Film schools and small rental houses keep asking us for a motorised camera track dolly: a carriage that drives itself along a portable twin-rail track, with a lift column and a pan-tilt head, all worked from our existing joystick console (RS-485 over a 2.4 GHz radio modem). Their crews lay and level the track on dry floors, indoors or out, at 5 to 35 °C, and they repair things with hand tools and a plain workshop. We expect to build 60 a year.

The camera with its lens weighs 8 kg, has its centre 100 mm above the camera plate, and takes a 3/8-16 screw. I want at least 2.8 m of run from one set of track, 1 m/s along it, and a stop from full speed within 0.7 m. Curves of 3 m radius will follow later, so the carriage must be ready for them. The lift should be at least 450 mm, done in under 20 s, with the plate reaching 1.25 m or more. Pan at least 300° in all, tilt at least 80° each way, both at 50°/s. With the column down the dolly has to fit a van bay 650 mm wide, 750 mm long and 1.1 m high. Without track it may weigh 50 kg, so that two people can lift it, and no piece of track may be longer than 1.5 m.

Make it a 24 V machine with about 200 W of drive power, good for an hour of constant moves on a charge, and give the camera 12 V at 30 W. If someone hits the stop, the radio drops out or the power fails, the dolly must stop and the camera must not sink or nod. We have a general machine shop and fitting bench, and the usual subcontractors for castings, printing, mouldings, sheet metal, profiles, gears, coatings and electronics.

# The design

**What the moves ask**

I allow 41 kg for the dolly, so 49 kg rolls with the camera. Stopping from 1.2 m/s within 0.7 m takes 1.44 / (2 x 0.7) = 1.03 m/s², or 50 N at the rail. With the tilt axis 40 mm above the plate, the camera's centre lies 60 mm above the axis: 8 x 9.81 x 0.06 = 4.7 N m at full tilt. The lift raises the camera, head and inner tube, estimated at 18 kg, or about 180 N.

**Rails, wheels and curves**

Flanged wheels on flat rails would scrub in curves. I choose rails with a round crown and wheels on axles at 45°, four to a bogie, so that each bogie centres itself. The bogies swivel on kingpins 500 mm apart along the track and 360 mm across. A 3 m curve asks for asin(250/3000) = 4.8° of swivel. Forked stops allow 15°, which also keeps the bogies nearly straight when the dolly is set down. Curves must be laid 1.3 mm under gauge, because the pivots don't float.

The rail is an extruded 6063 section, 25 x 47 mm. Between tie and middle foot it spans 608 mm; one side's 240 N at mid-span bends it by 240 x 608³ / (48 x 69,000 x 95,000) = 0.2 mm. Sections are 1,300 mm long, joined by pins in the crown's bore and pulled together by toggle latches.

**Getting 50 N onto the rail**

Driving one of the sixteen wheels is the obvious way. Each carries about 30 N, which is 42 N square to its tread, and at a friction of 0.6 it grips to 25 N. That slips. So a separate 80 mm urethane roller runs on one rail, on a sprung arm. The spring gives 64 N at 145 mm from the pivot and the roller sits at 85 mm: 109 N, plus the drive's own weight, makes about 135 N. The pivot lies only 10 mm above the rail, so traction hardly changes that load, and the roller grips to 75 N either way.

The gear motor gives 2.6 N m / 0.04 m = 65 N, and 300 rpm gives 1.25 m/s; I rate it at 55 N and 1.2 m/s. Its spring-applied brake gives 0.25 x 10 / 0.04 = 62 N, inside the grip. In a 3 m curve the rail wanders 250² / 6000 = 10 mm under the 40 mm roller, which stays on.

**A column that folds short enough**

One sliding tube would be simplest. Under a 1.1 m ceiling, with 291 mm of head above the column and the lift drive below, it would keep only about 40 mm inside its outer tube after 500 mm of lift. Two moving tubes solve it: 96, 82 and 68 mm across, 250 mm of stroke each, about 100 mm of overlap left at the top.

Both stages move together on nested screws. A worm gear motor turns a hollow Tr30 screw, whose keys turn a slotted tube that carries the nut of a Tr14 screw. Both have 6 mm lead, so 150 rpm lifts the head at 30 mm/s. At about 39% efficiency, 2.1 N m lifts 2.1 x 2π x 0.39 / 0.012 = 430 N. The large screw's lead angle is 4°, so it should lock itself with the worm, without a brake. The Tr14 screw's 9° doesn't lock alone, so these two must hold it as well. That has to be worked out for greased threads before release; if they can't, the lift motor needs a brake.

Stiffness matters more than strength: a 55 N push at the raised camera stresses the middle tube to about 3 MPa. Drawn tubes vary in size, so no fit relies on them. Fixed ends sit in bored seats, a threaded collar closes a slit acetal bush at each mouth, and shims set two brass keys in each of the two larger tubes, on which acetal half rings run. The bushes keep 0.15 mm of play, because acetal closes by about 0.11 mm at 5 °C.

**Pan and tilt from one set of parts**

A single-arm head would hang the camera 158 mm outside its bearings: 12 N m on a pair with 9 mm between centres, or 1.4 kN. A U-yoke carries it from both sides. Its left bearings locate it and the right ones float.

A 1 N m gear motor can't hold 4.7 N m directly. A 20-tooth pinion on a 130-tooth gear makes 6.5 N m and 10 rpm, which is 60°/s. Pan and tilt share gear, pinion and motor mount. The pinion has its own two bearings, so the motor's shaft carries torque only. The tilt motor's brake holds 0.05 x 50 x 6.5 = 16 N m. Pan has no brake, since gravity doesn't turn it on a levelled track. A pin in a groove of the gear stops it at 170° each way.

**Making sixty a year**

Sixty sets don't justify moulds for housings. Deck, blocks and yoke plates are milled from 6061; hubs, collars and shafts are turned; cases are laser cut and folded. Rails, ties, wheel carriers and head-box halves are sawn from extrusions. Tyres are cast onto grooved hubs. Motors, screws, bearings, latches, sensors and plugs are bought.

**Power, leads and stopping**

A 24 V, 15 Ah pack feeds 10.4 A of motors, and the camera and small loads add about 2 A: 1.2 hours with everything moving. The camera gets 12 V, 3 A at the yoke. The stop button's two contacts open two relays in series, and the travel and tilt brakes close; lost radio does the same. Vanes on the end sections slow the dolly to 0.25 m/s before it meets the rubber buffers.

A coiled lead carries power up outside the column, and a looped one carries data. Plugs in each row have different pin counts, so none fits its neighbour's socket.

**Building and servicing**

The deck gets its bogies first, then the column, built aside from the screws outward. Boards and travel drive hang from the deck and are wired in the open; the cover goes on last with four screws. Battery and head follow as units. Removing the cover bares the three boards under the deck, and a collar can be retightened without dismantling the column.

**Check against the brief**

- Payload 8 kg: met; tilt gives 6 N m rated against 4.7.
- Camera screw 3/8-16: met. Console link: a 2.4 GHz RS-485 modem is fitted, but the buyer has to name the console's modem and protocol, so that it can be matched.
- Run: met, 3.17 m between buffers. Speed: met, 1.2 m/s, except over the last 0.6 m toward each end, where the vanes slow the dolly.
- Stop: 1.2² / (2 x 62/49) = 0.57 m worked out, once the brake grips. That leaves 0.13 m, or 0.11 s, for the radio's time-out, relays and brake, whose delays must be added up before release; to be tested.
- Curves of 3 m: swivel and roller allow them; to be tested on curved track.
- Lift: met, 500 mm in 17 s; the plate reaches 1,386 mm.
- Pan: the drive turns 340° at 60°/s, but the leads aren't shown to follow; their lengths must be worked out at full lift and both stops, and their slack is to be tested.
- Tilt: the bare cradle turns 90° each way at 60°/s, but a camera that reaches more than about 75 mm ahead of or behind the axis can strike the middle of the yoke first. Missed for longer cameras. Before the head's release the yoke's arms must grow to suit the longest camera, whose reach the buyer has to give; the van bay's spare 165 mm of height would clear about 240 mm, though a higher camera tips sooner.
- Van bay: met, 670 mm long, about 565 mm wide with the head's cable loops at any pan angle, about 935 mm high off the track.
- Mass: the first budget was 36 kg plus 13 kg of track, 49 kg together. The parts come nearer 41 and 14 kg. That is still under 50 kg for the dolly; to be weighed.
- Track pieces: met, at most 1,362 mm with pin and end post.
- 24 V and drive power: met, 190 W of motor ratings. 12 V at 30 W: met, 12 x 3 = 36 W. One hour: 1.2 hours on paper with a new pack; the loss by cold and age must be worked out from the cells' data, and run time tested at 5 °C.
- Temperature: bush play worked out at 5 °C; to be tested over the range.
- Repair with hand tools: boards and wheels unscrew; for pressed bearings and the bonded top plug a plain-workshop method has still to be worked out and tried.
- Safe stop: brakes provided for travel and tilt, the lift's hold still open as above; to be tested.

Weak spots: the wheels only rest on the rails. At full lift 480 N x 0.18 m / 1.43 m = 60 N of side push at the camera tips the dolly, and nearer 55 N toward the side where the column stands off centre. Keepers alone would only take the 14 kg track along, at (480 + 137) x 0.19 / 1.49 = 79 N. So before release the bogies need keepers under a lip on the rails, and the track longer ties, worked out and push-tested at full lift; but the dolly could no longer be lifted straight off. A runaway at full speed would still rear up on the buffers. Before release, dampers with a longer stroke must replace these, sized and tested with the column up, and the vanes must move inward by as much as the dampers reach further in; the run can spare 0.37 m for both ends. The raised column rocks by an estimated 0.1°, to be measured. The model has none of the changes named here and under tilt yet: it still shows the short yoke arms, bogies without keepers, the short ties, the rubber buffers and the vanes in their old places.

design.py (build123d, millimetres) builds the pieces and their assembly, and ends with product, the parts list, where each made piece names the folder of its shop programs. Its other words: bodies: what moves as one, the first standing still; joins: how the copies of a body hold; joints: a tree, each at 0 in the pose drawn; stops: copies that meet at the end of a range; couples: gears, screws, belts and cables; springs: their two ends; cables: drawn only; order: each copy with the way it comes from, and how far; show: about six seconds of the product at work; carries: the load of its use; yearly: how many are made in a year; spec: the ratings, loads, sizes and flows of such a product; drives: what moves each axis; tools: tool points with their payload; unit: two parts of one bought reducer or screw. Part 1 of 5:

FILE: design.py
"""Motorised camera track dolly: a carriage on twin rails with a three-tube lift column and a pan-tilt head."""

from contextlib import contextmanager
from dataclasses import dataclass
from math import acos, asin, atan2, cos, degrees, hypot, pi, radians, sin, sqrt, tan

from build123d import *


UP, DOWN, RIGHT, LEFT, BACK, FRONT = (0, 0, 1), (0, 0, -1), (1, 0, 0), (-1, 0, 0), (0, 1, 0), (0, -1, 0)
PITCH = {3: 0.5, 4: 0.7, 5: 0.8, 6: 1, 8: 1.25, 10: 1.5}
CLEAR = {3: 3.4, 4: 4.5, 5: 5.5, 6: 6.6, 8: 8.4, 10: 11}
SINK = {3: 7, 4: 9.6, 5: 11.6, 6: 13.8}  # for ISO 10642 heads
EDGE = 0.5  # lead-ins, and broken edges of plates
CLINCH_HOLE = 4.2  # for M3 clinch nuts and standoffs

GAUGE = 360
SECTION_L, SECTIONS, TRACK_START = 1300, 3, -1006
RAIL_W, RAIL_H, RAIL_WALL, RAIL_FLOOR = 25, 47, 2.5, 5
TIE_W, TIE_H, TIE_WEB, TIE_GROOVE, TIE_PITCH = 48, 12, 5, 10.5, 15.5
TIE_IN = 42.25  # from the rail's end; the play of the tie's and the latch's screws sets the latch's draw, 1 each way
RAIL_PIN_L = 80
END_POST_W, END_POST_H, END_POST_T = 50, 140, 12
# A vane on each end section begins 610 before the buffers, and the dolly needs 540 to slow from full speed to its creep of 0.25 m/s
VANE_L, VANE_W, VANE_T, VANE_Z, VANE_SCREW_Z, VANE_SCREWS = 650, 20, 2, 25, 13, (-300, 0, 300)
# Two buffers of 160 N/mm stop the creeping dolly in 3. A runaway squeezes them by 15, of the 29 that the tyres leave, and rears
BUFFER_D, BUFFER_L, BUFFER_Z, BUFFER_PLATE, BUFFER_NUT = 50, 50, 106, 2.5, (15.6, 11)
CROWN_Z = TIE_H + RAIL_H - RAIL_W / 2
TRACK_END = TRACK_START + SECTIONS * SECTION_L

# Deck and bogies
DECK_W, DECK_L, DECK_T, DECK_R, DECK_Z = 450, 670, 12, 20, 197
DECK_POCKET, DECK_POCKET_DEPTH, DECK_POCKET_Y = (240, 120, 12), 6, 228  # underneath, at both ends
WHEELBASE = 500
BOGIE_SCREW_Y = 50  # before and behind each kingpin, under access holes in the deck
POST_D, POST_H, POST_NUT_H, THRUST_H = 35, 35, 9, 11
KINGPIN_L, KINGPIN_SUNK = 94, 1
BOGIE_W, BOGIE_L, BOGIE_T = 95, 130, 6
BOGIE_Z = DECK_Z - DECK_T - POST_H - POST_NUT_H - THRUST_H
CARRIER_W, CARRIER_T, CARRIER_BACK = 88, 6, 16  # BACK: from the line of contact to the carrier's face
WHEEL_D, WHEEL_W, WHEEL_R, HUB_D, WHEEL_Y, AXLE_ANGLE = 80, 32, 8, 46, 46, 45
AXLE_COLLAR_H = 4
TREAD_GIVE = 0.2  # how far a loaded tread flattens on the rail
SWIVEL = 15  # a curve of 3 m radius asks 4.8 degrees; the drive roller keeps to its rail down to a radius of 1.65 m
FORK_L, FORK_ARM, FORK_T = 52, 7, 5  # the swivel's stop
SOCKET_XS, SOCKET_Y, PANEL_T = (-70, -20, 30, 80), -122, 2
TRACK_SENSOR_Y, END_SENSOR_X, SENSOR_SCREW = -305, -205, 10
LEAD_GROOVE_AT, LEAD_GROOVE, LEAD_GROOVE_DEPTH, LEAD_CLIP_X = (5, -138), (52, 8), 5, -100  # the two sensors' ways into the box
RADIO_AT, RADIO_L, RADIO_W, RADIO_H = (-2, -215), 100, 62, 24
RADIO_SCREWS = [(-33, -37.5), (33, 37.5)]
AERIAL_L, AERIAL_LEAN = 92, 32
CLIP_AT = (20, -165)  # behind the radio

# Travel drive, on the left rail under the deck
ROLLER_D, ROLLER_W = 80, 40
ROLLER_Z = TIE_H + RAIL_H + ROLLER_D / 2 - TREAD_GIVE
ARM_X, ARM_T, ARM_PIVOT, ARM_TAIL, ARM_SEAT = -153, 12, 85, -60, 50
ARM_DROP = 30  # the pivot lies only 10 above the rail, so that the roller's pull hardly loads or unloads it
BRACKET_X, BRACKET_T, BRACKET_SCREW = -138, 16, 20
BRACKET_H = DECK_Z - DECK_T - ROLLER_Z + ARM_DROP
SPRING_D, SPRING_WIRE, SPRING_COILS, SPRING_FREE, SPRING_POCKET = 14, 1.6, 7, 52, 3
SPRING_L = BRACKET_H - ARM_DROP + SPRING_POCKET - ARM_SEAT
GUIDE_PIN_L, GUIDE_PIN_IN = 40, 12
ARM_STOP_Y, ARM_STOP_HOLE, ARM_STOP_PIN = 35, 11.5, 8  # the roller can rise and drop 3
TRAVEL_MOTOR_D, TRAVEL_MOTOR_L, TRAVEL_BOSS, TRAVEL_RING = 52, 190, 28, 21

# Electronics box under the deck
BOX_X, BOX_L, BOX_W, BOX_H, BOX_FLANGE = 15, 270, 266, 122, 20
SHEET_T = 1.5  # also the inner bend radius
BOX_SCREWS = [(x, y * (BOX_W / 2 + 13)) for x in (-105, 105) for y in (-1, 1)]
WINDOW_W, WINDOW_H, WINDOW_Z, FAN_Y = 72, 66, 68, -5
FAN_PLATE_SCREWS = [(-30, 42), (30, 42)]

# Boards, with their mounting holes and plugs. The controller and the drivers hang face down from the deck; the box only covers them
BOARD_T, STANDOFF_H, BOARD_EDGE = 1.6, 8, 5
CONTROLLER_SIZE, CONTROLLER_AT = (96, 170), (80, 0)
CONTROLLER_PLUGS = {"battery": (26, 77), "head": (-18, 77), "lift power": (-40, 58), "travel power": (-40, 40), "brake": (-41, 20),
                    "end sensor": (-41, 2), "lift signal": (-41, -20), "travel signal": (-41, -54), "stop": (41, 36), "track sensor": (41, 4),
                    "radio": (41, -28), "fan": (41, -56), "encoder": (-16, -78), "hall": (16, -78)}
DRIVER_SIZE, DRIVER_ATS = (80, 64), [(-45, -78), (-45, 78)]
DRIVER_PLUGS = {"power": (32, 0), "motor": (-32, 0), "signal": (0, -26)}
HEAD_BOARD_SIZE, HEAD_BOARD_Z = (72, 96), 88
HEAD_BOARD_PLUGS = {"power": (-19, -42), "data": (-4, -42), "index": (15, -42), "pan": (-16, -32), "tilt": (16, -32)}

# Battery
BATTERY_Y, BATTERY_L, BATTERY_W, BATTERY_H, LID_H = 223, 308, 210, 100, 16
LID_SCREW_Z, ANGLE_SCREW_Z, END_SCREW_Y, SIDE_SCREW_XS = 90, 10, 64, (-120, 0, 120)
LID_GAP = 0.4  # a side, for two coats of powder and the scatter of the bends
BATTERY_FOOT_W, BATTERY_FOOT_H, BATTERY_FOOT_HOLE = 17, 15, 11
HANDLE_L, HANDLE_REACH, HANDLE_Z = 116, 58, 8
HANDLE_SCREWS = [(x, -17) for x in (-60, 0, 60)]
PACK_L, PACK_W, PACK_H, PACK_X = 220, 140, 70, 30
PAD_T, PAD_SQUEEZE, PAD_RIM = 4, 1.2, 16
PACK_Z = SHEET_T + PAD_T - PAD_SQUEEZE
STRAP_W, STRAP_SCREW_Y, STRAP_LIP = 40, 86, 18
PANEL_Z, GLAND_Y, SWITCH_Y, FUSE_Y = 48, -78, -42, -6  # on the far end
STOP_AT = (-122, -72)  # upright on the lid, where a hand or foot strikes it from either side of the track

# Column. Heights are from the floor, with the column right down.
COLUMN_X = -29
HOUSING_X, HOUSING_L, HOUSING_W, HOUSING_H, HOUSING_T, HOUSING_SPAN = 30, 230, 135, 102, 3, 200
HOUSING_SCREWS = [(x, y) for x in (-90, 0) for y in (-88, 88)]
BASE_T, BASE_IN, LEAD_HOLE = 2, 1, (38, 83)
CLAMP_D, CLAMP_H, LUG_W, LUG_OUT, PINCH_X, PINCH_ZS, SLIT = 106, 42, 26, 71, 63, (15, 33), 1.5
CLAMP_EAR_R, CLAMP_EARS = 58, (120, 142)
OUTER_D, MIDDLE_D, INNER_D, TUBE_WALL = 96, 82, 68, 3
OUTER_Z, MIDDLE_Z, INNER_Z = 246, 292, 310
OUTER_L, MIDDLE_L, INNER_L = 400, 368, 378
STAGE_STROKE, STAGE_OUT = 250, 75  # each of the two stages; together they lift 500
# Guides, keys and the two nested screws
# The tubes are cold drawn. No fit trusts their size: spigots go into bored seats, collars close the bushes, and shims set the keys.
SEAT_CUT, SPIGOT_PLAY, GUIDE_PLAY, GUIDE_ROOM = 0.6, 0.05, 0.03, 0.8  # on the diameter
BUSH_PLAY = 0.15  # on the diameter; at 5 C the acetal takes up 0.11 of it
BUSH_H, BUSH_FLANGE, BUSH_CONE, BUSH_SLIT, COLLAR_OVER = 15, 2, 1.5, 4, 4
RING_H, RING_SCREW_Z, RING_SCREWS = 30, 9, (45, 135)
KEY_W, KEY_T, KEY_BEVEL, KEY_L, KEY_ANGLES, KEY_SCREWS = 10, 2.5, 2, 290, (35, 215), range(15, 276, 65)
OUTER_KEY_Z, MIDDLE_KEY_Z = 290, 311
TUBE_SCREWS, PLUG_SCREWS = (60, 180, 300), (45, 155, 265)
PILLAR_R, PILLAR_H, PILLARS = 39, 37, (30, 150, 270)
FOOT_Z, FOOT_H, FOOT_SCREW_Z = DECK_Z + BASE_T + PILLAR_H, 45, 262
GEARBOX_R, GEARBOX_H, GEARBOX_SCREWS = 25, 31, (0, 90, 180)
RETAINER_R, THIRDS, NUT_RING_R = 27, (0, 120, 240), 26.5
STUB_Z, CROSS_PIN_Z = 253, 297
BIG_SCREW_Z, BIG_SCREW_L, BIG_SCREW_BORE, BIG_NUT_Z, NUT_CARRIER_Z = 286, 324, 16, 284, 290
DRIVE_TUBE_D, DRIVE_TUBE_WALL = 44, 6
DRIVE_TUBE_Z, DRIVE_TUBE_L, TUBE_BEARING_Z, DRIVE_KEY_Z, DRIVE_KEY_L = 313, 326, 318, 596, 20
SMALL_NUT_Z, SMALL_NUT_SCREW_Z, SMALL_SCREW_L = 614, 627, 312
TOP_PLUG_Z, TOP_PIN_Z, PLUG_SCREW_Z = 650, 659, 678
LEAD = 6

# Pan unit. Heights are from the top of the column.
HEAD_Z = INNER_Z + INNER_L + 2 * STAGE_OUT
FLANGE_D, FLANGE_T, FLANGE_GAP, FLANGE_BOLT_R, FLANGE_BOLTS = 124, 3, 8, 52, (0, 60, 120, 240, 300)
PLUG_BOLT_R, HOUSING_BOLT_R, SQUARE, DIAGONAL = 22, 32, (30, 120, 210, 300), (45, 135, 225, 315)
PAN_HOUSING_Z, PAN_HOUSING_D, PAN_HOUSING_H, PAN_BEARING_ZS, PAN_FLAT = 14, 58, 84, (22, 87), 27.5
PAN_GEAR_Z, PAN_MOTOR_ANGLE = 102, 180
MODULE, GEAR_TEETH, PINION_TEETH, BACKLASH = 0.8, 130, 20, 0.04  # backlash of each wheel
GEAR_T, GEAR_H, GEAR_HUB_D, GEAR_SCREW_R = 4, 10, 56, 22
PINION_HUB_D, PINION_HUB_H, PINION_H, PINION_BORE, PINION_PIN_Z = 13, 11, 19, 9, 7.5
CENTRES = MODULE * (GEAR_TEETH + PINION_TEETH) / 2
MOUNT_T, MOUNT_W, MOUNT_BASE, MOUNT_END = 16, 46, 17.5, 30
# Each pinion sits on a spindle that runs in two 6802 bearings pressed into the mount, so that the motor's shaft carries torque only
MOUNT_WEB, SPINDLE_SUNK, SPINDLE_SEAT, SPINDLE_BEARING_W, SPINDLE_COLLAR = 18, 16.5, 23.99, 5, 17.5
SHIM_T = 0.5  # chosen from 0.2 to 0.8 to set the gears' backlash and the column's keys
EAR_T, EAR_SPAN, EAR_SCREW_Y, EAR_SCREW_Z, SADDLE_SCREW_Y = 6, 70, 30, -5, 6
MOTOR_OFF, MOTOR_RING_R, MOTOR_SCREWS, HEAD_MOTOR_L, HEAD_BRAKE_L = 7, 15.5, (-90, -30, 30, 90), 61, 14
CAN_D, CAN_BORE, SKIRT_D, SKIRT_H, CAN_SCREW_DROP, CAN_SCREWS, CAN_LEAD_Z = 46, 38, 43, 10, 6, (0, 180), 7
# For pan and for tilt: the mount's top under the gear, the pinion over the mount, the can's length and the angles of its leads
MOUNT_BELOW, PINION_UP, CAN_L = {"Pan": 22, "Tilt": 12.5}, {"Pan": 7, "Tilt": 1}, {"Pan": 69, "Tilt": 80}
CAN_LEADS = {"Pan": (-45, -95), "Tilt": (-45,)}
SHAFT_D, SHAFT_FIT = 30, 29.98
PAN, PAN_RANGE, TILT_RANGE = 40, 170, 90
# Behind the pan housing a block holds the stop pin, which runs in a groove of the gear, and a Hall switch under the gear's magnet
STOP_ANGLE, STOP_ARC, STOP_BLOCK_R, STOP_BLOCK_Z, STOP_BLOCK_H, STOP_SCREWS, STOP_SCREW_Z = 120, 22, 49.5, 81, 19, (-13, 13), 6.5
STOP_PIN_R, STOP_PIN_D, STOP_PIN_L, STOP_GROOVE_DEPTH, MAGNET_R = 35, 5, 16, 2.5, 44
STOP_PIN_ROOM = 0.5  # to the groove's flanks and floor
STOP_GROOVE_W = STOP_PIN_D + 2 * STOP_PIN_ROOM

# Yoke. Stations are from the pan axis, along the tilt axis.
YOKE_Z, YOKE_W, YOKE_H, YOKE_BAR, YOKE_R, YOKE_T, YOKE_GAP = 112, 348, 169, 29, 35, 6, 70
TILT_Z = 238
BEAM_L, BEAM_BOLT_X, ARM_BOLT_DROP = 224, 90, 59
BLOCK_X, BLOCK_DROP, BLOCK_BOSS, BLOCK_LIP, BLOCK_SCREWS = YOKE_W / 2 - YOKE_BAR, 67, 3, 4, (7, 22)
SIDE_BLOCK_DROP, SIDE_BLOCK_H, SIDE_BLOCK_T, BOX_BRACKET_T, SIDE_SCREW_Y, BOX_SCREW_Y = 48, 22, 16, 24, 16, 30
CRADLE_L, CRADLE_W, CRADLE_T, CRADLE_DROP, CRADLE_SCREW_Y = 230, 56, 10, 45, 22.5
PLATFORM_W, PLATFORM_L, CAMERA_SLOT = 76, 84, 56
HANGER_D, HANGER_T, HANGER_DROP = 62, 14, 55
TILT_SHAFT_X, TILT_NUT_H = 107, 6
BLOCK_PINS, TILT_FLOAT = (-28, 33), 0.5  # two pins line each block up on the rear plate; the right bearings float, so far off their lip
SENSOR_X, SENSOR_Y, SENSOR_Z, SENSOR_L = -102, 16, 106, 70
HEAD_BOX_W, HEAD_BOX_T, HEAD_BOX_H, HEAD_BOX_WALL, HEAD_BOX_Y, HEAD_BOX_Z = 90, 40, 141, 2, -3, 121
HEAD_BOX_SCREW = (40.5, 15.5)
HEAD_SOCKETS = {"tilt": (-28, 8), "index": (-14, -8), "pan": (0, 8), "power": (14, -8), "data": (28, 8)}

# Catalogue sizes of the latch, its catch, the rubber foot, the fan, the stop button, the bushes, the cable clips and the board post
TOGGLE_LATCH_L = 90  # length shut, from the lever's tail to the bail's end
TOGGLE_LATCH_W = 30  # width over the bail
TOGGLE_LATCH_T = 1.5  # sheet thickness
TOGGLE_LATCH_XB = 33  # bail's outer end, from the lever's pivot
TOGGLE_LATCH_BAIL_T = 3.5  # bail's section, across; the wire's diameter
TOGGLE_LATCH_BAIL_H = 3.5  # bail's section, upright; the same as BAIL_T for a wire
TOGGLE_LATCH_ZP = 10  # lever's pivot above the base's back
TOGGLE_LATCH_ZB = 7.4  # middle of the bail above the base's back
TOGGLE_LATCH_RP = 8  # lever's height above its pivot
TOGGLE_LATCH_E = 8  # bail's pivot behind the lever's pivot
TOGGLE_LATCH_PIN = 4  # rivet diameter
TOGGLE_LATCH_BL = 51  # base's tail, from the lever's pivot
TOGGLE_LATCH_HX = [-13, -44]  # screw holes, from the lever's pivot
TOGGLE_LATCH_HOLE = 4.5  # screw hole
TOGGLE_LATCH_LOCK = 0  # padlock hole in the base's tongue; 0 for none
TOGGLE_CATCH_PLATE_W = 30  # width
TOGGLE_CATCH_PLATE_T = 1.5  # sheet thickness
TOGGLE_CATCH_PLATE_LONG = 18.35  # length over all
TOGGLE_CATCH_PLATE_HOOK = 15.5  # hook's width; goes inside the bail
TOGGLE_CATCH_PLATE_ZB = 7.4  # middle of the bail above the back
TOGGLE_CATCH_PLATE_BAR = 3.5  # wire that the hook takes
TOGGLE_CATCH_PLATE_HX = 11  # screw holes behind the bearing line
TOGGLE_CATCH_PLATE_PITCH = 18  # between the two screw holes
TOGGLE_CATCH_PLATE_HOLE = 4.5  # screw hole
RUBBER_FOOT_D = 25  # diameter at the product
RUBBER_FOOT_D2 = 21  # diameter at the floor
RUBBER_FOOT_H = 12  # height
RUBBER_FOOT_HOLE = 5.3  # hole for the screw
RUBBER_FOOT_SINK = 11  # recess for the screw's head
RUBBER_FOOT_SEAT = 3.4  # from the product to the face under the screw's head
RUBBER_FOOT_WASHER = 12.6  # washer's outside diameter
FAN_S = 60  # side of the square frame
FAN_T = 15  # depth of the frame
FAN_P = 50  # pitch of the four screw holes
FAN_HOLE = 4.3  # screw hole
FAN_FL = 7.5  # thickness of each of the two flanges
FAN_BORE = 57  # air duct's inner diameter
FAN_HUB = 29  # rotor hub's diameter
FAN_BLADES = 7  # blades
FAN_ARMS = 3  # struts that hold the motor
FAN_ARM = 2.4  # depth of the struts
FAN_WIRE = 1.2  # lead's outer diameter
EMERGENCY_STOP_D = 16  # threaded body in the hole
EMERGENCY_STOP_COLLAR = 20  # collar diameter
EMERGENCY_STOP_COLLAR_H = 5  # collar height
EMERGENCY_STOP_HEAD = 30  # mushroom head diameter
EMERGENCY_STOP_HEAD_H = 14  # head height
EMERGENCY_STOP_RISE = 27  # head's top above the panel, without a key
EMERGENCY_STOP_TRAVEL = 4  # travel to the latch
EMERGENCY_STOP_KEY_D = 0  # lock barrel in the head, 0 for twist release
EMERGENCY_STOP_PANEL = 2  # panel thickness that it is drawn for
EMERGENCY_STOP_MAX_PANEL = 3.5  # thickest panel
EMERGENCY_STOP_NUT = 20  # fixing ring diameter
EMERGENCY_STOP_NUT_H = 4  # fixing ring height
EMERGENCY_STOP_DEEP = 28  # depth behind the panel's front, without solder tabs
EMERGENCY_STOP_BLOCK_W = 8.8  # width of one contact block
EMERGENCY_STOP_BLOCK_L = 17.8  # length of the contact blocks
EMERGENCY_STOP_BLOCKS = 2  # contact blocks side by side
EMERGENCY_STOP_SCREW = 0  # head of a terminal screw, turned from behind (0: solder tabs)
EMERGENCY_STOP_TERM_W = 2.8  # solder tab's width (0: screw terminals)
EMERGENCY_STOP_TERM_T = 0.5  # solder tab's thickness
EMERGENCY_STOP_TERM_L = 6  # solder tab's length
KINGPIN_BUSH_BORE = 12  # shaft diameter
KINGPIN_BUSH_OD = 18  # outside diameter
KINGPIN_BUSH_L = 8  # length in all, flange included
KINGPIN_BUSH_FLANGE = 24  # flange diameter
KINGPIN_BUSH_T = 3  # flange thickness
KINGPIN_BUSH_CH = 0.4  # chamfers
ARM_BUSH_BORE = 10  # shaft diameter
ARM_BUSH_OD = 16  # outside diameter
ARM_BUSH_L = 16  # length in all, flange included
ARM_BUSH_FLANGE = 22  # flange diameter
ARM_BUSH_T = 3  # flange thickness
ARM_BUSH_CH = 0.4  # chamfers
P_CLIP_NYLON_W = 10  # width of the band
P_CLIP_NYLON_T = 1.2  # thickness of the band
P_CLIP_NYLON_BEND = 1  # inner radius of the upper leg's bend
P_CLIP_NYLON_HOLE = 4.4  # screw hole
P_CLIP_NYLON_HX = {4: 10, 5: 10.5}  # for each cable's diameter: from its axis to the screw
P_CLIP_NYLON_END = 5  # from the screw to the legs' end
BOARD_POST_M = 3  # both threads, major diameter
BOARD_POST_PITCH = 0.5  # thread pitch
BOARD_POST_L = 10  # length of the hexagon, the height that it gives
BOARD_POST_STUD = 6  # stud length
BOARD_POST_AF = 5.5  # width across flats
BOARD_POST_DEPTH = 6  # female thread depth


# ---------------------------------------------------------------- features that many pieces have

@dataclass(frozen=True)
class Drilling:
    """A hole from its mouth along a way. A tapped one has its thread's diameter and depth."""
    at: tuple
    way: tuple
    d: float
    depth: float
    blind: bool = False
    pitch: float = 0
    ream: bool = False
    sink: float = 0
    recess: tuple = (0, 0)

    @property
    def core(self):
        """Diameter and depth of the drill that goes before a tap or a reamer."""
        if self.ream and self.d <= 20:
            return round(self.d - 0.2, 1), self.depth + 0.6 * self.blind
        return round(self.d - self.pitch + 0.01, 1), self.depth + 2 * self.pitch * self.blind

    @property
    def pointed(self):
        """A small blind hole ends in the drill's point."""
        return self.blind and self.d < 10 and not self.pitch


def spots(way, *points):
    return [(point, way) for point in points]


def polar(r, angle, z=0):
    return r * cos(radians(angle)), r * sin(radians(angle)), z


def ring(way, r, z, angles):
    return [(polar(r, angle, z), way) for angle in angles]


def radial(d, z, angles):
    return [(polar(d / 2, angle, z), polar(-1, angle)) for angle in angles]


def drilled(d, depth, places, **more):
    return [Drilling(point, way, d, depth, **more) for point, way in places]


def reamed(d, depth, places, blind=False):
    return drilled(d, depth, places, blind=blind, ream=True, sink=d + 2 * EDGE)


def sunk(m, depth, places):
    return drilled(CLEAR[m], depth, places, sink=SINK[m])


def tapped(m, depth, places, blind=True, pitch=None):
    return drilled(m, depth, places, blind=blind, pitch=pitch or PITCH[m])


LOW, HIGH = (Align.CENTER, Align.CENTER, Align.MIN), (Align.CENTER, Align.CENTER, Align.MAX)


def holes(table):
    """Cuts a table of holes, by their purpose, into the part that is being built."""
    for hole in (hole for row in table.values() for hole in row):
        with Locations(Plane(hole.at, z_dir=-Vector(hole.way))):
            Cylinder(hole.d / 2, hole.depth + (0 if hole.blind else 0.5), align=HIGH, mode=Mode.SUBTRACT)
            if hole.core[1] > hole.depth:
                Cylinder(hole.core[0] / 2, hole.core[1], align=HIGH, mode=Mode.SUBTRACT)
            if hole.pointed:
                with Locations((0, 0, -hole.core[1])):
                    Cone(0, hole.core[0] / 2, 0.3 * hole.core[0], align=HIGH, mode=Mode.SUBTRACT)
            if hole.recess[0]:
                Cylinder(hole.recess[0] / 2, hole.recess[1], align=HIGH, mode=Mode.SUBTRACT)
            if hole.sink:
                Cone(hole.d / 2, hole.sink / 2, (hole.sink - hole.d) / 2, align=HIGH, mode=Mode.SUBTRACT)


@dataclass(frozen=True)
class Turned:
    """A round piece along z from 0: steps (diameter, up to z) outside and inside, grooves (root, from, to), threads (d, pitch, from, to)."""
    outside: list
    inside: list = ()
    edge: float = EDGE
    grooves: list = ()
    inner_grooves: list = ()
    threads: list = ()
    inner_threads: list = ()
    bevels: list = ()  # edges (diameter, z, size) with a chamfer of their own

    def side(self, steps, out):
        """Corners (r, z) of one side, with a chamfer on each edge that stands out."""
        points, start, own = [], 0, {(d, z): size for d, z, size in self.bevels}
        for k, (d, end) in enumerate(steps):
            r = d / 2
            drops = [out * (d - steps[n][0]) / 2 if 0 <= n < len(steps) else d for n in (k - 1, k + 1)]
            first, last = [own.get((d, z), self.edge if d and drop > 1.9 * self.edge else 0) for z, drop in zip((start, end), drops)]
            points += [(r - out * first, start), (r, start + first)] if first else [(r, start)]
            points += [(r, end - last), (r - out * last, end)] if last else [(r, end)]
            start = end
        return points

    @property
    def length(self):
        return self.outside[-1][1]

    @property
    def outer(self):
        return self.side(self.outside, 1)

    @property
    def inner(self):
        return self.side(self.inside or [(0, self.length)], -1)


def turned(form, table=None):
    with BuildPart() as piece:
        with BuildSketch(Plane.XZ):
            Polygon(*form.outer, *form.inner[::-1], align=None)
            for root, start, end in form.grooves:
                with Locations((root / 2, start)):
                    Rectangle(root, end - start, align=Align.MIN, mode=Mode.SUBTRACT)
            for root, start, end in form.inner_grooves:
                with Locations((0, start)):
                    Rectangle(root / 2, end - start, align=Align.MIN, mode=Mode.SUBTRACT)
        revolve(axis=Axis.Z)
        holes(table or {})
    return piece.part


def sleeve(outside, bore, length, edge=0.3):
    return Turned([(outside, length)], [(bore, length)], edge)


def folded(t, *middle):
    """The section of a sheet folded along that middle line, with an inner radius of one thickness."""
    with BuildSketch() as section:
        with BuildLine():
            FilletPolyline(*middle, radius=1.5 * t)
        trace(line_width=t)
    return section.sketch


def tray(length, width, height, flange=0):
    """A sheet with four walls folded up and reliefs at its corners; the two long walls may have flanges outward."""
    t, x, y = SHEET_T, (length - SHEET_T) / 2, (width - SHEET_T) / 2
    wall = [(y, t / 2), (y, height - t / 2), (width / 2 + flange, height - t / 2)] if flange else [(y, t / 2), (y, height)]
    with BuildPart() as piece:
        extrude(Plane.XZ * folded(t, (-x, height), (-x, t / 2), (x, t / 2), (x, height)), amount=width / 2 - 2 * t - 0.5, both=True)
        extrude(Plane.YZ * folded(t, *[(-u, v) for u, v in wall[::-1]], *wall), amount=length / 2 - 2 * t - 0.5, both=True)
        with Locations((-x, 0, 3 * t), (x, 0, 3 * t)):
            Box(t, width, height - 3 * t, align=LOW)
        if not flange:
            with Locations((0, -y, 3 * t), (0, y, 3 * t)):
                Box(length - 2 * t - 1, t, height - 3 * t, align=LOW)
    return piece.part


def toothed(teeth):
    """An involute spur wheel of 20 degrees, with a tooth on +x."""
    pitch_r = MODULE * teeth / 2
    base, root, tip = pitch_r * cos(radians(20)), pitch_r - 1.25 * MODULE, pitch_r + MODULE

    def half(r):
        roll = acos(min(base / r, 1))
        return degrees((pi * MODULE / 2 - BACKLASH) / (2 * pitch_r) + tan(radians(20)) - radians(20) - tan(roll) + roll)

    flank = [max(base, root), (max(base, root) + tip) / 2 - 0.1, tip]
    edges = []
    for k in range(teeth):
        angle = 360 * k / teeth
        for side in (-1, 1):
            edges.append(Edge.make_three_point_arc(*[polar(r, angle + side * half(r)) for r in flank]))
            if base > root:
                edges.append(Edge.make_line(*[polar(r, angle + side * half(r)) for r in (root, base)]))
        edges.append(Edge.make_line(polar(tip, angle - half(tip)), polar(tip, angle + half(tip))))
        edges.append(Edge.make_line(polar(root, angle + half(root)), polar(root, angle + 360 / teeth - half(root))))
    return Face(Wire(edges))


def board_holes(size):
    return [(x * (size[0] / 2 - BOARD_EDGE), y * (size[1] / 2 - BOARD_EDGE)) for x in (-1, 1) for y in (-1, 1)]


# ---------------------------------------------------------------- track

TIE_YS = (TIE_IN, SECTION_L - TIE_IN)
RAIL_HOLES = {"ties": tapped(5, RAIL_FLOOR, spots(UP, *[(0, y + s * TIE_PITCH, 0) for y in TIE_YS for s in (-1, 1)]), blind=False),
              "foot": tapped(5, RAIL_FLOOR, spots(UP, (0, SECTION_L / 2, 0)), blind=False),
              "vane": tapped(3, RAIL_WALL, spots(RIGHT, *[(-RAIL_W / 2, SECTION_L / 2 + y, VANE_SCREW_Z) for y in VANE_SCREWS]), blind=False)}


def make_rail():
    crown, bore = RAIL_H - RAIL_W / 2, RAIL_W - 2 * RAIL_WALL
    with BuildPart() as rail:
        with BuildSketch(Plane.XZ) as section:
            Rectangle(RAIL_W, crown, align=(Align.CENTER, Align.MIN))
            fillet(section.vertices().group_by(Axis.Y)[0], 1)
            with Locations((0, crown)):
                Circle(RAIL_W / 2)
                Circle(bore / 2, mode=Mode.SUBTRACT)
            with Locations((0, RAIL_FLOOR)):
                RectangleRounded(bore, crown - RAIL_W / 2 - RAIL_FLOOR, 1.5, align=(Align.CENTER, Align.MIN), mode=Mode.SUBTRACT)
        extrude(amount=-SECTION_L)
        holes(RAIL_HOLES)
    return rail.part


# Every tie is drilled for the latch and for its catch, so that one kind serves both ends.
TIE_HOLES = {"rails": drilled(CLEAR[5], TIE_WEB, spots(DOWN, *[(x * GAUGE / 2, y * TIE_PITCH, TIE_H) for x in (-1, 1) for y in (-1, 1)])),
             "latch": tapped(4, TIE_WEB, spots(DOWN, (0, TIE_PITCH, TIE_H), (0, -TIE_PITCH, TIE_H)), blind=False),
             "catch": tapped(4, TIE_WEB, spots(DOWN, *[(x * TOGGLE_CATCH_PLATE_PITCH / 2, -TIE_PITCH, TIE_H) for x in (-1, 1)]), blind=False)}


def make_tie():
    with BuildPart() as tie:
        with BuildSketch(Plane.YZ) as section:
            Rectangle(TIE_W, TIE_H, align=(Align.CENTER, Align.MIN))
            with GridLocations(TIE_PITCH, 0, 3, 1):
                Rectangle(TIE_GROOVE, 2 * (TIE_H - TIE_WEB), mode=Mode.SUBTRACT)
            fillet(section.vertices(), 0.5)
        extrude(amount=(GAUGE + RAIL_W) / 2 + 1, both=True)
        holes(TIE_HOLES)
    return tie.part


RAIL_PIN = Turned([(RAIL_W - 2 * RAIL_WALL - 0.3, RAIL_PIN_L)], edge=1)
RAIL_PIN_HOLES = {"end post": tapped(8, 18, spots(DOWN, (0, 0, RAIL_PIN_L)))}


def make_rail_pin():
    return turned(RAIL_PIN, RAIL_PIN_HOLES)


END_POST_HOLES = {"rail": drilled(CLEAR[8], END_POST_T, spots(DOWN, (0, CROWN_Z, END_POST_T))),
                  "buffer": drilled(CLEAR[10], END_POST_T, spots(DOWN, (0, BUFFER_Z, END_POST_T)))}


def make_end_post():
    with BuildPart() as post:
        with BuildSketch():
            RectangleRounded(END_POST_W, END_POST_H, 4, align=(Align.CENTER, Align.MIN))
        extrude(amount=END_POST_T)
        holes(END_POST_HOLES)
    return post.part


END_VANE_HOLES = {"rail": drilled(CLEAR[3], VANE_T, spots(LEFT, *[(VANE_T, y, VANE_Z - VANE_SCREW_Z) for y in VANE_SCREWS]))}


def make_end_vane():
    with BuildPart() as vane:
        with BuildSketch(Plane.XZ):
            Rectangle(VANE_W, VANE_T, align=Align.MIN)
            Rectangle(VANE_T, VANE_W, align=Align.MIN)
        extrude(amount=VANE_L / 2, both=True)
        holes(END_VANE_HOLES)
    return vane.part


# ---------------------------------------------------------------- deck and bogies

KINGPINS = [(x * GAUGE / 2, y * WHEELBASE / 2) for y in (-1, 1) for x in (-1, 1)]
BOARDS_IN_BOX = [(CONTROLLER_AT, CONTROLLER_SIZE), *[(at, DRIVER_SIZE) for at in DRIVER_ATS]]
DECK_HOLES = {
    "kingpins": drilled(14, DECK_T, spots(DOWN, *[(x, y, 0) for x, y in KINGPINS]), ream=True, recess=(20, 5)),
    "access": drilled(12, DECK_T, spots(UP, *[(x, y + s * BOGIE_SCREW_Y, -DECK_T) for x, y in KINGPINS for s in (-1, 1)])),
    "spare": drilled(4.2, DECK_T, spots(DOWN, (-133, -227, 0), (-150, -262, 0), (160, 0, 0)), sink=5),
    "track sensor": sunk(5, DECK_T, spots(DOWN, *[(0, TRACK_SENSOR_Y + s * SENSOR_SCREW, 0) for s in (-1, 1)])),
    "radio": tapped(3, DECK_T, spots(DOWN, *[(RADIO_AT[0] + x, RADIO_AT[1] + y, 0) for x, y in RADIO_SCREWS]), blind=False),
    "clip": tapped(4, DECK_T, spots(DOWN, (CLIP_AT[0], CLIP_AT[1] + P_CLIP_NYLON_HX[5], 0)), blind=False),
    "housing": tapped(5, DECK_T, spots(DOWN, *[(HOUSING_X + x, y, 0) for x, y in HOUSING_SCREWS]), blind=False),
    "battery": tapped(4, DECK_T, spots(DOWN, *[(x * (BATTERY_L / 2 + BATTERY_FOOT_HOLE), BATTERY_Y + y * END_SCREW_Y, 0) for x in (-1, 1)
                                               for y in (-1, 1)]), blind=False),
    "bracket": sunk(6, DECK_T, spots(DOWN, *[(BRACKET_X + BRACKET_T / 2, ARM_PIVOT + s * BRACKET_SCREW, 0) for s in (-1, 1)])),
    "sockets": drilled(16.2, DECK_T, spots(UP, *[(x, SOCKET_Y, -DECK_T) for x in SOCKET_XS]), recess=(22, DECK_T - PANEL_T)),  # GX16 panel holes
    "pillars": drilled(CLEAR[6], DECK_T, spots(UP, *[(COLUMN_X + x, y, z) for (x, y, z), _ in ring(UP, PILLAR_R, -DECK_T, PILLARS)])),
    "box": tapped(4, 7.5, spots(UP, *[(BOX_X + x, y, -DECK_T) for x, y in BOX_SCREWS])),
    "boards": tapped(3, 7.5, spots(UP, *[(x + u, y + v, -DECK_T) for (x, y), size in BOARDS_IN_BOX for u, v in board_holes(size)])),
    "end sensor": tapped(4, 7.5, spots(UP, *[(END_SENSOR_X + s * SENSOR_SCREW, 0, -DECK_T) for s in (-1, 1)])),
    "lead clip": tapped(4, 7.5, spots(UP, (LEAD_CLIP_X, -P_CLIP_NYLON_HX[4], -DECK_T))),
    "spring": drilled(SPRING_D + 1, SPRING_POCKET, spots(UP, (ARM_X + ARM_T / 2, ARM_TAIL, -DECK_T)), blind=True),
}
DECK_OPEN_HOLES = ("kingpins", "access")  # a finger reaches into these, so their mouths are chamfered like the outline


def deck_blank():
    with BuildPart() as blank:
        with BuildSketch():
            RectangleRounded(DECK_W, DECK_L, DECK_R)
        extrude(amount=-DECK_T)
    return blank.part


def make_deck():
    with BuildPart() as deck:
        add(deck_blank())
        with BuildSketch(Plane.XY.offset(-DECK_T)), GridLocations(0, 2 * DECK_POCKET_Y, 1, 2):
            RectangleRounded(*DECK_POCKET)
        extrude(amount=DECK_POCKET_DEPTH, mode=Mode.SUBTRACT)
        with BuildSketch(Plane.XY.offset(-DECK_T)), Locations(LEAD_GROOVE_AT):
            SlotOverall(*LEAD_GROOVE, rotation=90)
        extrude(amount=LEAD_GROOVE_DEPTH, mode=Mode.SUBTRACT)
        holes({name: row for name, row in DECK_HOLES.items() if name in DECK_OPEN_HOLES})
        underside, *_, top = deck.edges().group_by(Axis.Z)
        chamfer(underside + top, EDGE)
        holes({name: row for name, row in DECK_HOLES.items() if name not in DECK_OPEN_HOLES})
    return deck.part


# The kingpin's upper thread clamps the post to the deck; the bogie swivels on the journal below it, with 0.7 of end play
KINGPIN = Turned([(10, 15.3), (11.96, 39.5), (13.96, 90), (19, KINGPIN_L)], edge=0.3, grooves=[(7.8, 12.8, 15.3)],
                 threads=[(10, 1.5, 0, 12.8), (14, 1.5, 39.5, 52)])
KINGPIN_HOLES = {"socket": drilled(8, 8, spots(DOWN, (0, 0, KINGPIN_L)), blind=True)}
KINGPIN_KEY, KINGPIN_KEY_DEPTH = 8, 6
# Two flats key the swivel stop; they are lined up along the track before the post nut is tightened
KINGPIN_FLATS, KINGPIN_FLATS_L, FORK_PLAY = 8, 18.3, 0.2


def make_kingpin():
    with BuildPart() as pin:
        add(turned(KINGPIN, KINGPIN_HOLES))
        with BuildSketch(Plane.XY.offset(KINGPIN_L)):
            RegularPolygon(KINGPIN_KEY / 2, 6, major_radius=False)
        extrude(amount=-KINGPIN_KEY_DEPTH, mode=Mode.SUBTRACT)
        with BuildSketch(Plane.XZ):
            x = KINGPIN_FLATS / 2
            Polygon((x - EDGE, 0), (2 * x, 0), (2 * x, KINGPIN_FLATS_L), (x, KINGPIN_FLATS_L), (x, EDGE), align=None)
            mirror(about=Plane.YZ)
        extrude(amount=KINGPIN_FLATS, both=True, mode=Mode.SUBTRACT)
    return pin.part


POST = sleeve(POST_D, 14, POST_H, EDGE)


def make_post():
    return turned(POST)


POST_NUT = Turned([(POST_D, POST_NUT_H)], [(14, POST_NUT_H)], grooves=[(POST_D - 1, 4, 5)], inner_threads=[(14, 1.5, 0, POST_NUT_H)])
POST_NUT_HOLES = {"hook spanner": drilled(4, 4, radial(POST_D, POST_NUT_H / 2, [90]), blind=True)}


def make_post_nut():
    return turned(POST_NUT, POST_NUT_HOLES)


BOGIE_PLATE_HOLES = {"bush": reamed(18, BOGIE_T, spots(DOWN, (0, 0, BOGIE_T))),
                     "carrier": sunk(5, BOGIE_T, spots(DOWN, (0, -BOGIE_SCREW_Y, BOGIE_T), (0, BOGIE_SCREW_Y, BOGIE_T)))}


def make_bogie_plate():
    with BuildPart() as plate:
        with BuildSketch():
            RectangleRounded(BOGIE_W, BOGIE_L, 3)
        extrude(amount=BOGIE_T)
        holes(BOGIE_PLATE_HOLES)
    return plate.part


# The carrier's origin is the middle of the rail's crown.
LEAN = sin(radians(AXLE_ANGLE))
AXLE_OUT = (RAIL_W + WHEEL_D) / 2 - TREAD_GIVE
CARRIER_APEX, CARRIER_TOP, CARRIER_FLAT, CARRIER_PAD = CARRIER_BACK / LEAN, BOGIE_Z - BOGIE_T - CROWN_Z, 8, 11
CARRIER_HOLES = {"axles": drilled(8.1, CARRIER_T, [((s * (AXLE_OUT - CARRIER_BACK) * LEAN, y, (AXLE_OUT + CARRIER_BACK) * LEAN), (-s * LEAN, 0, LEAN))
                                                   for s in (-1, 1) for y in (-WHEEL_Y, WHEEL_Y)]),
                 "plate": tapped(5, CARRIER_PAD, spots(UP, *[(0, y, CARRIER_APEX + CARRIER_FLAT) for y in (-BOGIE_SCREW_Y, BOGIE_SCREW_Y)]),
                                 blind=False)}


def make_wheel_carrier():
    out, inside, pad = CARRIER_W / 2, CARRIER_APEX + CARRIER_T / LEAN, CARRIER_APEX + CARRIER_FLAT + CARRIER_PAD
    half = [(CARRIER_FLAT, CARRIER_APEX + CARRIER_FLAT), (out, CARRIER_APEX + out), (out, CARRIER_TOP),
            (out - CARRIER_T, CARRIER_TOP), (out - CARRIER_T, inside + out - CARRIER_T), (pad - inside, pad)]
    with BuildPart() as carrier:
        with BuildSketch(Plane.XZ) as section:
            Polygon(*half, *[(-x, z) for x, z in half[::-1]], align=None)
            fillet(section.vertices(), 1)
        extrude(amount=BOGIE_L / 2, both=True)
        holes(CARRIER_HOLES)
    return carrier.part


# Press seats for two 608 bearings; the tyre is cast into the groove.
HUB_SEAT = 21.99
WHEEL_HUB = Turned([(HUB_D, WHEEL_W)], [(HUB_SEAT, 7), (19, WHEEL_W - 7), (HUB_SEAT, WHEEL_W)], grooves=[(HUB_D - 4, 12, WHEEL_W - 12)])


def make_wheel_hub():
    return turned(WHEEL_HUB)


def make_tyre():
    root, start, _ = WHEEL_HUB.grooves[0]
    half = [(root / 2, start), (HUB_D / 2, start), (HUB_D / 2, 2), (HUB_D / 2 + 4, 2), (HUB_D / 2 + 6, EDGE), (WHEEL_D / 2, EDGE)]
    with BuildPart() as tyre:
        with BuildSketch(Plane.XZ) as section:
            Polygon(*half, *[(r, WHEEL_W - z) for r, z in half[::-1]], align=None)
            fillet(section.vertices().group_by(Axis.X)[-1], WHEEL_R)
        revolve(axis=Axis.Z)
    return tyre.part


CARRIER_SPACER = sleeve(10, CLEAR[5], round(CARRIER_TOP - CARRIER_APEX - CARRIER_FLAT - CARRIER_PAD, 2))  # the plate's screws clamp through it
WHEEL_SPACER = sleeve(12, 8.2, WHEEL_W - 14)
AXLE_COLLAR = sleeve(12, 8.2, AXLE_COLLAR_H)


def make_carrier_spacer():
    return turned(CARRIER_SPACER)


def make_swivel_stop():
    """A forked washer on the kingpin's flats, under its nut; one of the carrier's spacers swings between its arms."""
    r = CARRIER_SPACER.outside[0][0] / 2
    with BuildPart() as fork:
        with BuildSketch():
            Circle(r + FORK_ARM + 1)
            with Locations(*[Rot(Z=-s * SWIVEL) * Pos(s * (r + FORK_ARM / 2), 0) for s in (-1, 1)]):
                Rectangle(FORK_ARM, FORK_L, align=(Align.CENTER, Align.MIN))
        extrude(amount=FORK_T)
        with BuildSketch():
            Circle((KINGPIN_BUSH_BORE + FORK_PLAY) / 2)
            Rectangle(KINGPIN_FLATS + FORK_PLAY, FORK_L, mode=Mode.INTERSECT)
        extrude(amount=FORK_T, mode=Mode.SUBTRACT)
    return fork.part


def make_wheel_spacer():
    return turned(WHEEL_SPACER)


def make_axle_collar():
    return turned(AXLE_COLLAR)


# ---------------------------------------------------------------- travel drive

DRIVE_BRACKET_HOLES = {"pivot": tapped(8, BRACKET_T, spots(DOWN, (0, 0, BRACKET_T)), blind=False),
                       "stop": drilled(ARM_STOP_PIN, BRACKET_T, spots(DOWN, (-ARM_STOP_Y, ARM_DROP, BRACKET_T))),
                       "deck": tapped(6, 14, spots(FRONT, *[(s * BRACKET_SCREW, BRACKET_H, BRACKET_T / 2) for s in (-1, 1)]))}


def make_drive_bracket():
    heel, toe = BRACKET_SCREW + 12, -ARM_STOP_Y - 12
    with BuildPart() as bracket:
        with BuildSketch() as outline:
            Polygon((14, -14), (heel, BRACKET_H - 24), (heel, BRACKET_H), (toe, BRACKET_H), (toe, ARM_DROP - 10), (-14, -14), align=None)
            fillet(outline.vertices(), 3)
        extrude(amount=BRACKET_T)
        holes(DRIVE_BRACKET_HOLES)
    return bracket.part


DRIVE_ARM_HOLES = {"boss": reamed(TRAVEL_BOSS, ARM_T, spots(UP, (0, 0, 0))),
                   "bush": reamed(16, ARM_T, spots(UP, (ARM_PIVOT, -ARM_DROP, 0))),
                   "motor": drilled(CLEAR[4], ARM_T, ring(UP, TRAVEL_RING, 0, DIAGONAL), recess=(8, 4.5)),
                   "stop": drilled(ARM_STOP_HOLE, ARM_T, spots(UP, (ARM_PIVOT - ARM_STOP_Y, 0, 0))),
                   "pin": drilled(8, GUIDE_PIN_IN, spots(FRONT, (ARM_TAIL, ARM_SEAT, ARM_T / 2)), blind=True)}


def make_drive_arm():
    r, eye = TRAVEL_MOTOR_D / 2 + 2, 15
    with BuildPart() as arm:
        with BuildSketch() as outline:
            Polygon((-r, -r), (ARM_PIVOT - eye, -ARM_DROP - eye), (ARM_PIVOT + eye, -ARM_DROP - eye), (ARM_PIVOT + eye, eye - ARM_DROP),
                    (r, r), (-r, r), (ARM_TAIL + 14, ARM_SEAT), (ARM_TAIL - 16, ARM_SEAT), (ARM_TAIL - 16, 20), align=None)
            fillet(outline.vertices(), 8)
        extrude(amount=ARM_T)
        holes(DRIVE_ARM_HOLES)
    return arm.part


def make_drive_spring():
    """5 N/mm and 13 shorter than free: with the arm's leverage and the motor's weight it presses the roller on the rail with 135 N."""
    return turned(sleeve(SPRING_D, SPRING_D - 2 * SPRING_WIRE, SPRING_L, 0))


# ---------------------------------------------------------------- electronics box and boards

BOX_HOLES = {"deck": drilled(5, SHEET_T, spots(UP, *[(x, y, BOX_H - SHEET_T) for x, y in BOX_SCREWS])),
             "fan plate": drilled(CLEAR[3], SHEET_T, spots(LEFT, *[(BOX_L / 2, y, WINDOW_Z + z) for y, z in FAN_PLATE_SCREWS]))}


def make_electronics_box():
    motor_z = ROLLER_Z - (DECK_Z - DECK_T - BOX_H)
    with BuildPart() as box:
        add(tray(BOX_L, BOX_W, BOX_H, BOX_FLANGE))
        with BuildSketch(Plane.YZ.offset(BOX_L / 2)):
            with Locations((0, WINDOW_Z)):
                RectangleRounded(WINDOW_W, WINDOW_H, 1)
        extrude(amount=-SHEET_T, mode=Mode.SUBTRACT)
        with BuildSketch(Plane.YZ.offset(-BOX_L / 2)):  # notch for the motor, and air outlets
            with Locations((0, BOX_H)):
                SlotCenterToCenter(2 * (BOX_H - motor_z), TRAVEL_MOTOR_D + 9, rotation=90)
            with Locations((-75, WINDOW_Z), (75, WINDOW_Z)), GridLocations(10, 0, 6, 1):
                SlotOverall(50, 4, rotation=90)
        extrude(amount=SHEET_T, mode=Mode.SUBTRACT)
        holes(BOX_HOLES)
    return box.part


FAN_PLATE_HOLES = {"fan": drilled(CLEAR[4], SHEET_T, spots(DOWN, *[(FAN_Y + x * FAN_P / 2, y * FAN_P / 2, SHEET_T) for x in (-1, 1)
                                                                   for y in (-1, 1)])),
                   "air": drilled(FAN_BORE, SHEET_T, spots(DOWN, (FAN_Y, 0, SHEET_T))),
                   "vents": drilled(4, SHEET_T, spots(DOWN, *[(31, y, SHEET_T) for y in range(-24, 25, 8)])),
                   "box": drilled(CLINCH_HOLE, SHEET_T, spots(DOWN, *[(x, y, SHEET_T) for x, y in FAN_PLATE_SCREWS]))}


def make_fan_plate():
    with BuildPart() as plate:
        with BuildSketch(), Locations((0, 5)):
            RectangleRounded(WINDOW_W + 16, WINDOW_H + 22, 3)
        extrude(amount=SHEET_T)
        holes(FAN_PLATE_HOLES)
    return plate.part


def board(size):
    with BuildPart() as laminate:
        with BuildSketch():
            Rectangle(*size)
            with Locations(*board_holes(size)):
                Circle(1.6, mode=Mode.SUBTRACT)
        extrude(amount=BOARD_T)
    return laminate.part


def make_controller_board():
    return board(CONTROLLER_SIZE)


def make_driver_board():
    return board(DRIVER_SIZE)


def make_head_board():
    return board(HEAD_BOARD_SIZE)


# ---------------------------------------------------------------- battery

LID_L, LID_W = (side - 2 * (SHEET_T + LID_GAP) for side in (BATTERY_L, BATTERY_W))

def end_spots(length, z):
    return [((s * length / 2, y, z), (-s, 0, 0)) for s in (-1, 1) for y in (-END_SCREW_Y, END_SCREW_Y)]


def rim_spots(length, width, z):
    return end_spots(length, z) + [((x, s * width / 2, z), (0, -s, 0)) for s in (-1, 1) for x in SIDE_SCREW_XS]


BATTERY_CASE_HOLES = {"lid": drilled(4, SHEET_T, rim_spots(BATTERY_L, BATTERY_W, LID_SCREW_Z)),
                      "feet": drilled(CLINCH_HOLE, SHEET_T, end_spots(BATTERY_L, ANGLE_SCREW_Z)),
                      "standoffs": drilled(CLINCH_HOLE, SHEET_T, spots(UP, (PACK_X, -STRAP_SCREW_Y, 0), (PACK_X, STRAP_SCREW_Y, 0))),
                      **{name: drilled(d, SHEET_T, spots(RIGHT, (-BATTERY_L / 2, y, PANEL_Z)))
                         for name, d, y in [("gland", 12.2, GLAND_Y), ("switch", 19.2, SWITCH_Y), ("fuse", 12.2, FUSE_Y)]}}


def make_battery_case():
    with BuildPart() as case:
        add(tray(BATTERY_L, BATTERY_W, BATTERY_H - SHEET_T))
        holes(BATTERY_CASE_HOLES)
    return case.part


# The lid is built on its back.
BATTERY_LID_HOLES = {"case": drilled(CLINCH_HOLE, SHEET_T, rim_spots(LID_L, LID_W, BATTERY_H - LID_SCREW_Z)),
                     "handle": drilled(CLINCH_HOLE, SHEET_T, spots(UP, *[(x, y, 0) for x, y in HANDLE_SCREWS])),
                     "stop": drilled(16.2, SHEET_T, spots(UP, (-STOP_AT[0], STOP_AT[1], 0)))}


def make_battery_lid():
    with BuildPart() as lid:
        add(tray(LID_L, LID_W, LID_H))
        holes(BATTERY_LID_HOLES)
    return lid.part


BATTERY_FOOT_HOLES = {"case": drilled(3.6, SHEET_T, spots(LEFT, *[(SHEET_T, y, ANGLE_SCREW_Z) for y in (-END_SCREW_Y, END_SCREW_Y)])),
                      "deck": drilled(5, SHEET_T, spots(DOWN, *[(BATTERY_FOOT_HOLE, y, SHEET_T) for y in (-END_SCREW_Y, END_SCREW_Y)]))}


def make_battery_foot():
    half = SHEET_T / 2
    with BuildPart() as foot:
        extrude(Plane.XZ * folded(SHEET_T, (half, BATTERY_FOOT_H), (half, half), (BATTERY_FOOT_W, half)), amount=BATTERY_W / 2, both=True)
        holes(BATTERY_FOOT_HOLES)
    return foot.part


def make_pack_pad():
    with BuildPart() as pad:
        with BuildSketch():
            RectangleRounded(PACK_L, PACK_W, 5)
            RectangleRounded(PACK_L - 2 * PAD_RIM, PACK_W - 2 * PAD_RIM, 5, mode=Mode.SUBTRACT)
        extrude(amount=PAD_T)
    return pad.part


PACK_STRAP_HOLES = {"case": drilled(3.6, SHEET_T, spots(DOWN, *[(0, y, STANDOFF_H + SHEET_T) for y in (-STRAP_SCREW_Y, STRAP_SCREW_Y)]))}


def make_pack_strap():
    low, top, wall = STANDOFF_H + SHEET_T / 2, PACK_Z + PACK_H + SHEET_T / 2, PACK_W / 2 + SHEET_T
    lip = PACK_L / 2 + SHEET_T
    half = [(wall, top), (wall, low), (STRAP_SCREW_Y + 8, low)]
    with BuildPart() as strap:
        extrude(Plane.YZ * folded(SHEET_T, *[(-y, z) for y, z in half[::-1]], *half), amount=STRAP_W / 2, both=True)
        extrude(Plane.XZ * folded(SHEET_T, (-lip, top - STRAP_LIP), (-lip, top), (lip, top), (lip, top - STRAP_LIP)), amount=STRAP_W / 2, both=True)
        holes(PACK_STRAP_HOLES)
    return strap.part


# ---------------------------------------------------------------- column

AXIS_X = COLUMN_X - HOUSING_X
HOUSING_HOLES = {"tube": drilled(OUTER_D + 1, HOUSING_T, spots(DOWN, (AXIS_X, 0, HOUSING_H))),
                 "clamp": drilled(CLEAR[4], HOUSING_T, spots(UP, *[(AXIS_X + x, y, z) for (x, y, z),
                                                                   _ in ring(UP, CLAMP_EAR_R, HOUSING_H - HOUSING_T, CLAMP_EARS)])),
                 "deck": drilled(6, HOUSING_T, spots(DOWN, *[(x, y, HOUSING_T) for x, y in HOUSING_SCREWS]))}


def make_column_housing():
    wall, low = (HOUSING_W - HOUSING_T) / 2, HOUSING_T / 2
    half = [(wall, HOUSING_H - low), (wall, low), (HOUSING_SPAN / 2, low)]
    with BuildPart() as housing:
        extrude(Plane.YZ * folded(HOUSING_T, *[(-y, z) for y, z in half[::-1]], *half), amount=HOUSING_L / 2, both=True)
        holes(HOUSING_HOLES)
    return housing.part


HOUSING_BASE_HOLES = {"pillars": drilled(CLEAR[6], BASE_T, spots(UP, *[(AXIS_X + x, y, z) for (x, y, z), _ in ring(UP, PILLAR_R, 0, PILLARS)])),
                      "grommet": drilled(8, BASE_T, spots(LEFT, (HOUSING_L / 2 - BASE_IN, *LEAD_HOLE)))}


def make_housing_base():
    """The housing's floor, with both end walls folded up."""
    x, top = HOUSING_L / 2 - BASE_IN - BASE_T / 2, HOUSING_H - HOUSING_T - 0.5
    with BuildPart() as base:
        extrude(Plane.XZ * folded(BASE_T, (-x, top), (-x, BASE_T / 2), (x, BASE_T / 2), (x, top)), amount=HOUSING_W / 2 - HOUSING_T - 0.5, both=True)
        fillet(base.edges().filter_by(Axis.X).group_by(Axis.Z)[-1], HOUSING_T)
        holes(HOUSING_BASE_HOLES)
    return base.part


JAW = (LUG_W - SLIT) / 2
CLAMP_HOLES = {"pinch": drilled(CLEAR[5], JAW, spots(BACK, *[(PINCH_X, -LUG_W / 2, z) for z in PINCH_ZS]), recess=(10, 5.5)),
               "thread": tapped(5, JAW, spots(FRONT, *[(PINCH_X, LUG_W / 2, z) for z in PINCH_ZS]), blind=False),
               "housing": tapped(4, 10, ring(UP, CLAMP_EAR_R, 0, CLAMP_EARS))}


def split_clamp_outline():
    with BuildSketch() as outline:
        Circle(CLAMP_D / 2)
        Rectangle(LUG_OUT, LUG_W, align=(Align.MIN, Align.CENTER))
        with Locations(Rot(Z=sum(CLAMP_EARS) / 2)):
            Rectangle(CLAMP_EAR_R + 5, 36, align=(Align.MIN, Align.CENTER))
        fillet([v for v in outline.vertices() if v.X < LUG_OUT - 1 and abs(v.Y) > 1], 6.5)
    return outline.sketch


def make_split_clamp():
    with BuildPart() as clamp:
        extrude(split_clamp_outline(), amount=CLAMP_H)
        Cylinder(OUTER_D / 2, CLAMP_H, align=LOW, mode=Mode.SUBTRACT)
        Box(LUG_OUT, SLIT, CLAMP_H, align=(Align.MIN, Align.CENTER, Align.MIN), mode=Mode.SUBTRACT)
        holes(CLAMP_HOLES)
    return clamp.part


def key_spots(d, start):
    return [spot for z in KEY_SCREWS for spot in radial(d, start + z, KEY_ANGLES)]


def seat_of(tube):
    return tube - 2 * TUBE_WALL + SEAT_CUT


def mouthed(d, length, thread, reach, seat):
    """A tube with a bored seat in its lower end, and a fine thread for its collar."""
    return Turned([(d, length - reach), (thread, length)], [(seat_of(d), seat), (d - 2 * TUBE_WALL, length)], 0.3,
                  grooves=[(thread - 1.4, length - reach, length - reach + 2)], threads=[(thread, 1, length - reach + 2, length)])


RING_ANGLES = [key + angle for key in KEY_ANGLES for angle in RING_SCREWS]
NUT_SCREWS = [angle + 45 for angle in RING_ANGLES]
PLUG_H = INNER_Z + INNER_L - TOP_PLUG_Z
OUTER_THREAD, OUTER_REACH, MIDDLE_THREAD, MIDDLE_REACH = 95, 11.5, 80, 8.5
OUTER_TUBE = mouthed(OUTER_D, OUTER_L, OUTER_THREAD, OUTER_REACH, FOOT_Z + FOOT_H - OUTER_Z + 1)
OUTER_TUBE_HOLES = {"key": sunk(3, TUBE_WALL, key_spots(OUTER_D, OUTER_KEY_Z - OUTER_Z)),
                    "foot": drilled(CLEAR[5], TUBE_WALL, radial(OUTER_D, FOOT_SCREW_Z - OUTER_Z, TUBE_SCREWS))}
MIDDLE_TUBE = mouthed(MIDDLE_D, MIDDLE_L, MIDDLE_THREAD, MIDDLE_REACH, INNER_Z - MIDDLE_Z + 1)
MIDDLE_TUBE_HOLES = {"key": sunk(3, TUBE_WALL, key_spots(MIDDLE_D, MIDDLE_KEY_Z - MIDDLE_Z)),
                     "ring": drilled(4.2, TUBE_WALL, radial(MIDDLE_D, RING_SCREW_Z, RING_ANGLES))}
INNER_TUBE = Turned([(INNER_D, INNER_L)], [(INNER_D - 2 * TUBE_WALL, INNER_L - PLUG_H), (seat_of(INNER_D), INNER_L)], 0.3)
INNER_TUBE_HOLES = {"ring": drilled(4, TUBE_WALL, radial(INNER_D, RING_SCREW_Z, RING_ANGLES)),
                    "pin punch": drilled(5, TUBE_WALL, radial(INNER_D, TOP_PIN_Z - INNER_Z, KEY_ANGLES)),
                    "plug": sunk(3, TUBE_WALL, radial(INNER_D, PLUG_SCREW_Z - INNER_Z, PLUG_SCREWS))}


def make_outer_tube():
    return turned(OUTER_TUBE, OUTER_TUBE_HOLES)


def make_middle_tube():
    return turned(MIDDLE_TUBE, MIDDLE_TUBE_HOLES)


def make_inner_tube():
    return turned(INNER_TUBE, INNER_TUBE_HOLES)


def bush_flange(thread):
    return thread - 1.5


def collar(d, height, thread, slider):
    """A cap that screws onto a tube. Its cone closes the slit bush on the tube that slides there, by up to 1 on the diameter."""
    rim, cone = height - COLLAR_OVER + BUSH_FLANGE - BUSH_CONE, BUSH_CONE + 0.2
    throat = bush_flange(thread) - 2 * cone
    return Turned([(d, height)], [(thread, rim), (throat, rim + BUSH_FLANGE), (slider + 1, height)], 0.4, bevels=[(throat, rim, cone)],
                  inner_grooves=[(thread + 0.4, rim - 2, rim)], inner_threads=[(thread, 1, 0, rim - 2)])


OUTER_COLLAR = collar(100, 15, OUTER_THREAD, MIDDLE_D)
MIDDLE_COLLAR = collar(83, 12, MIDDLE_THREAD, INNER_D)
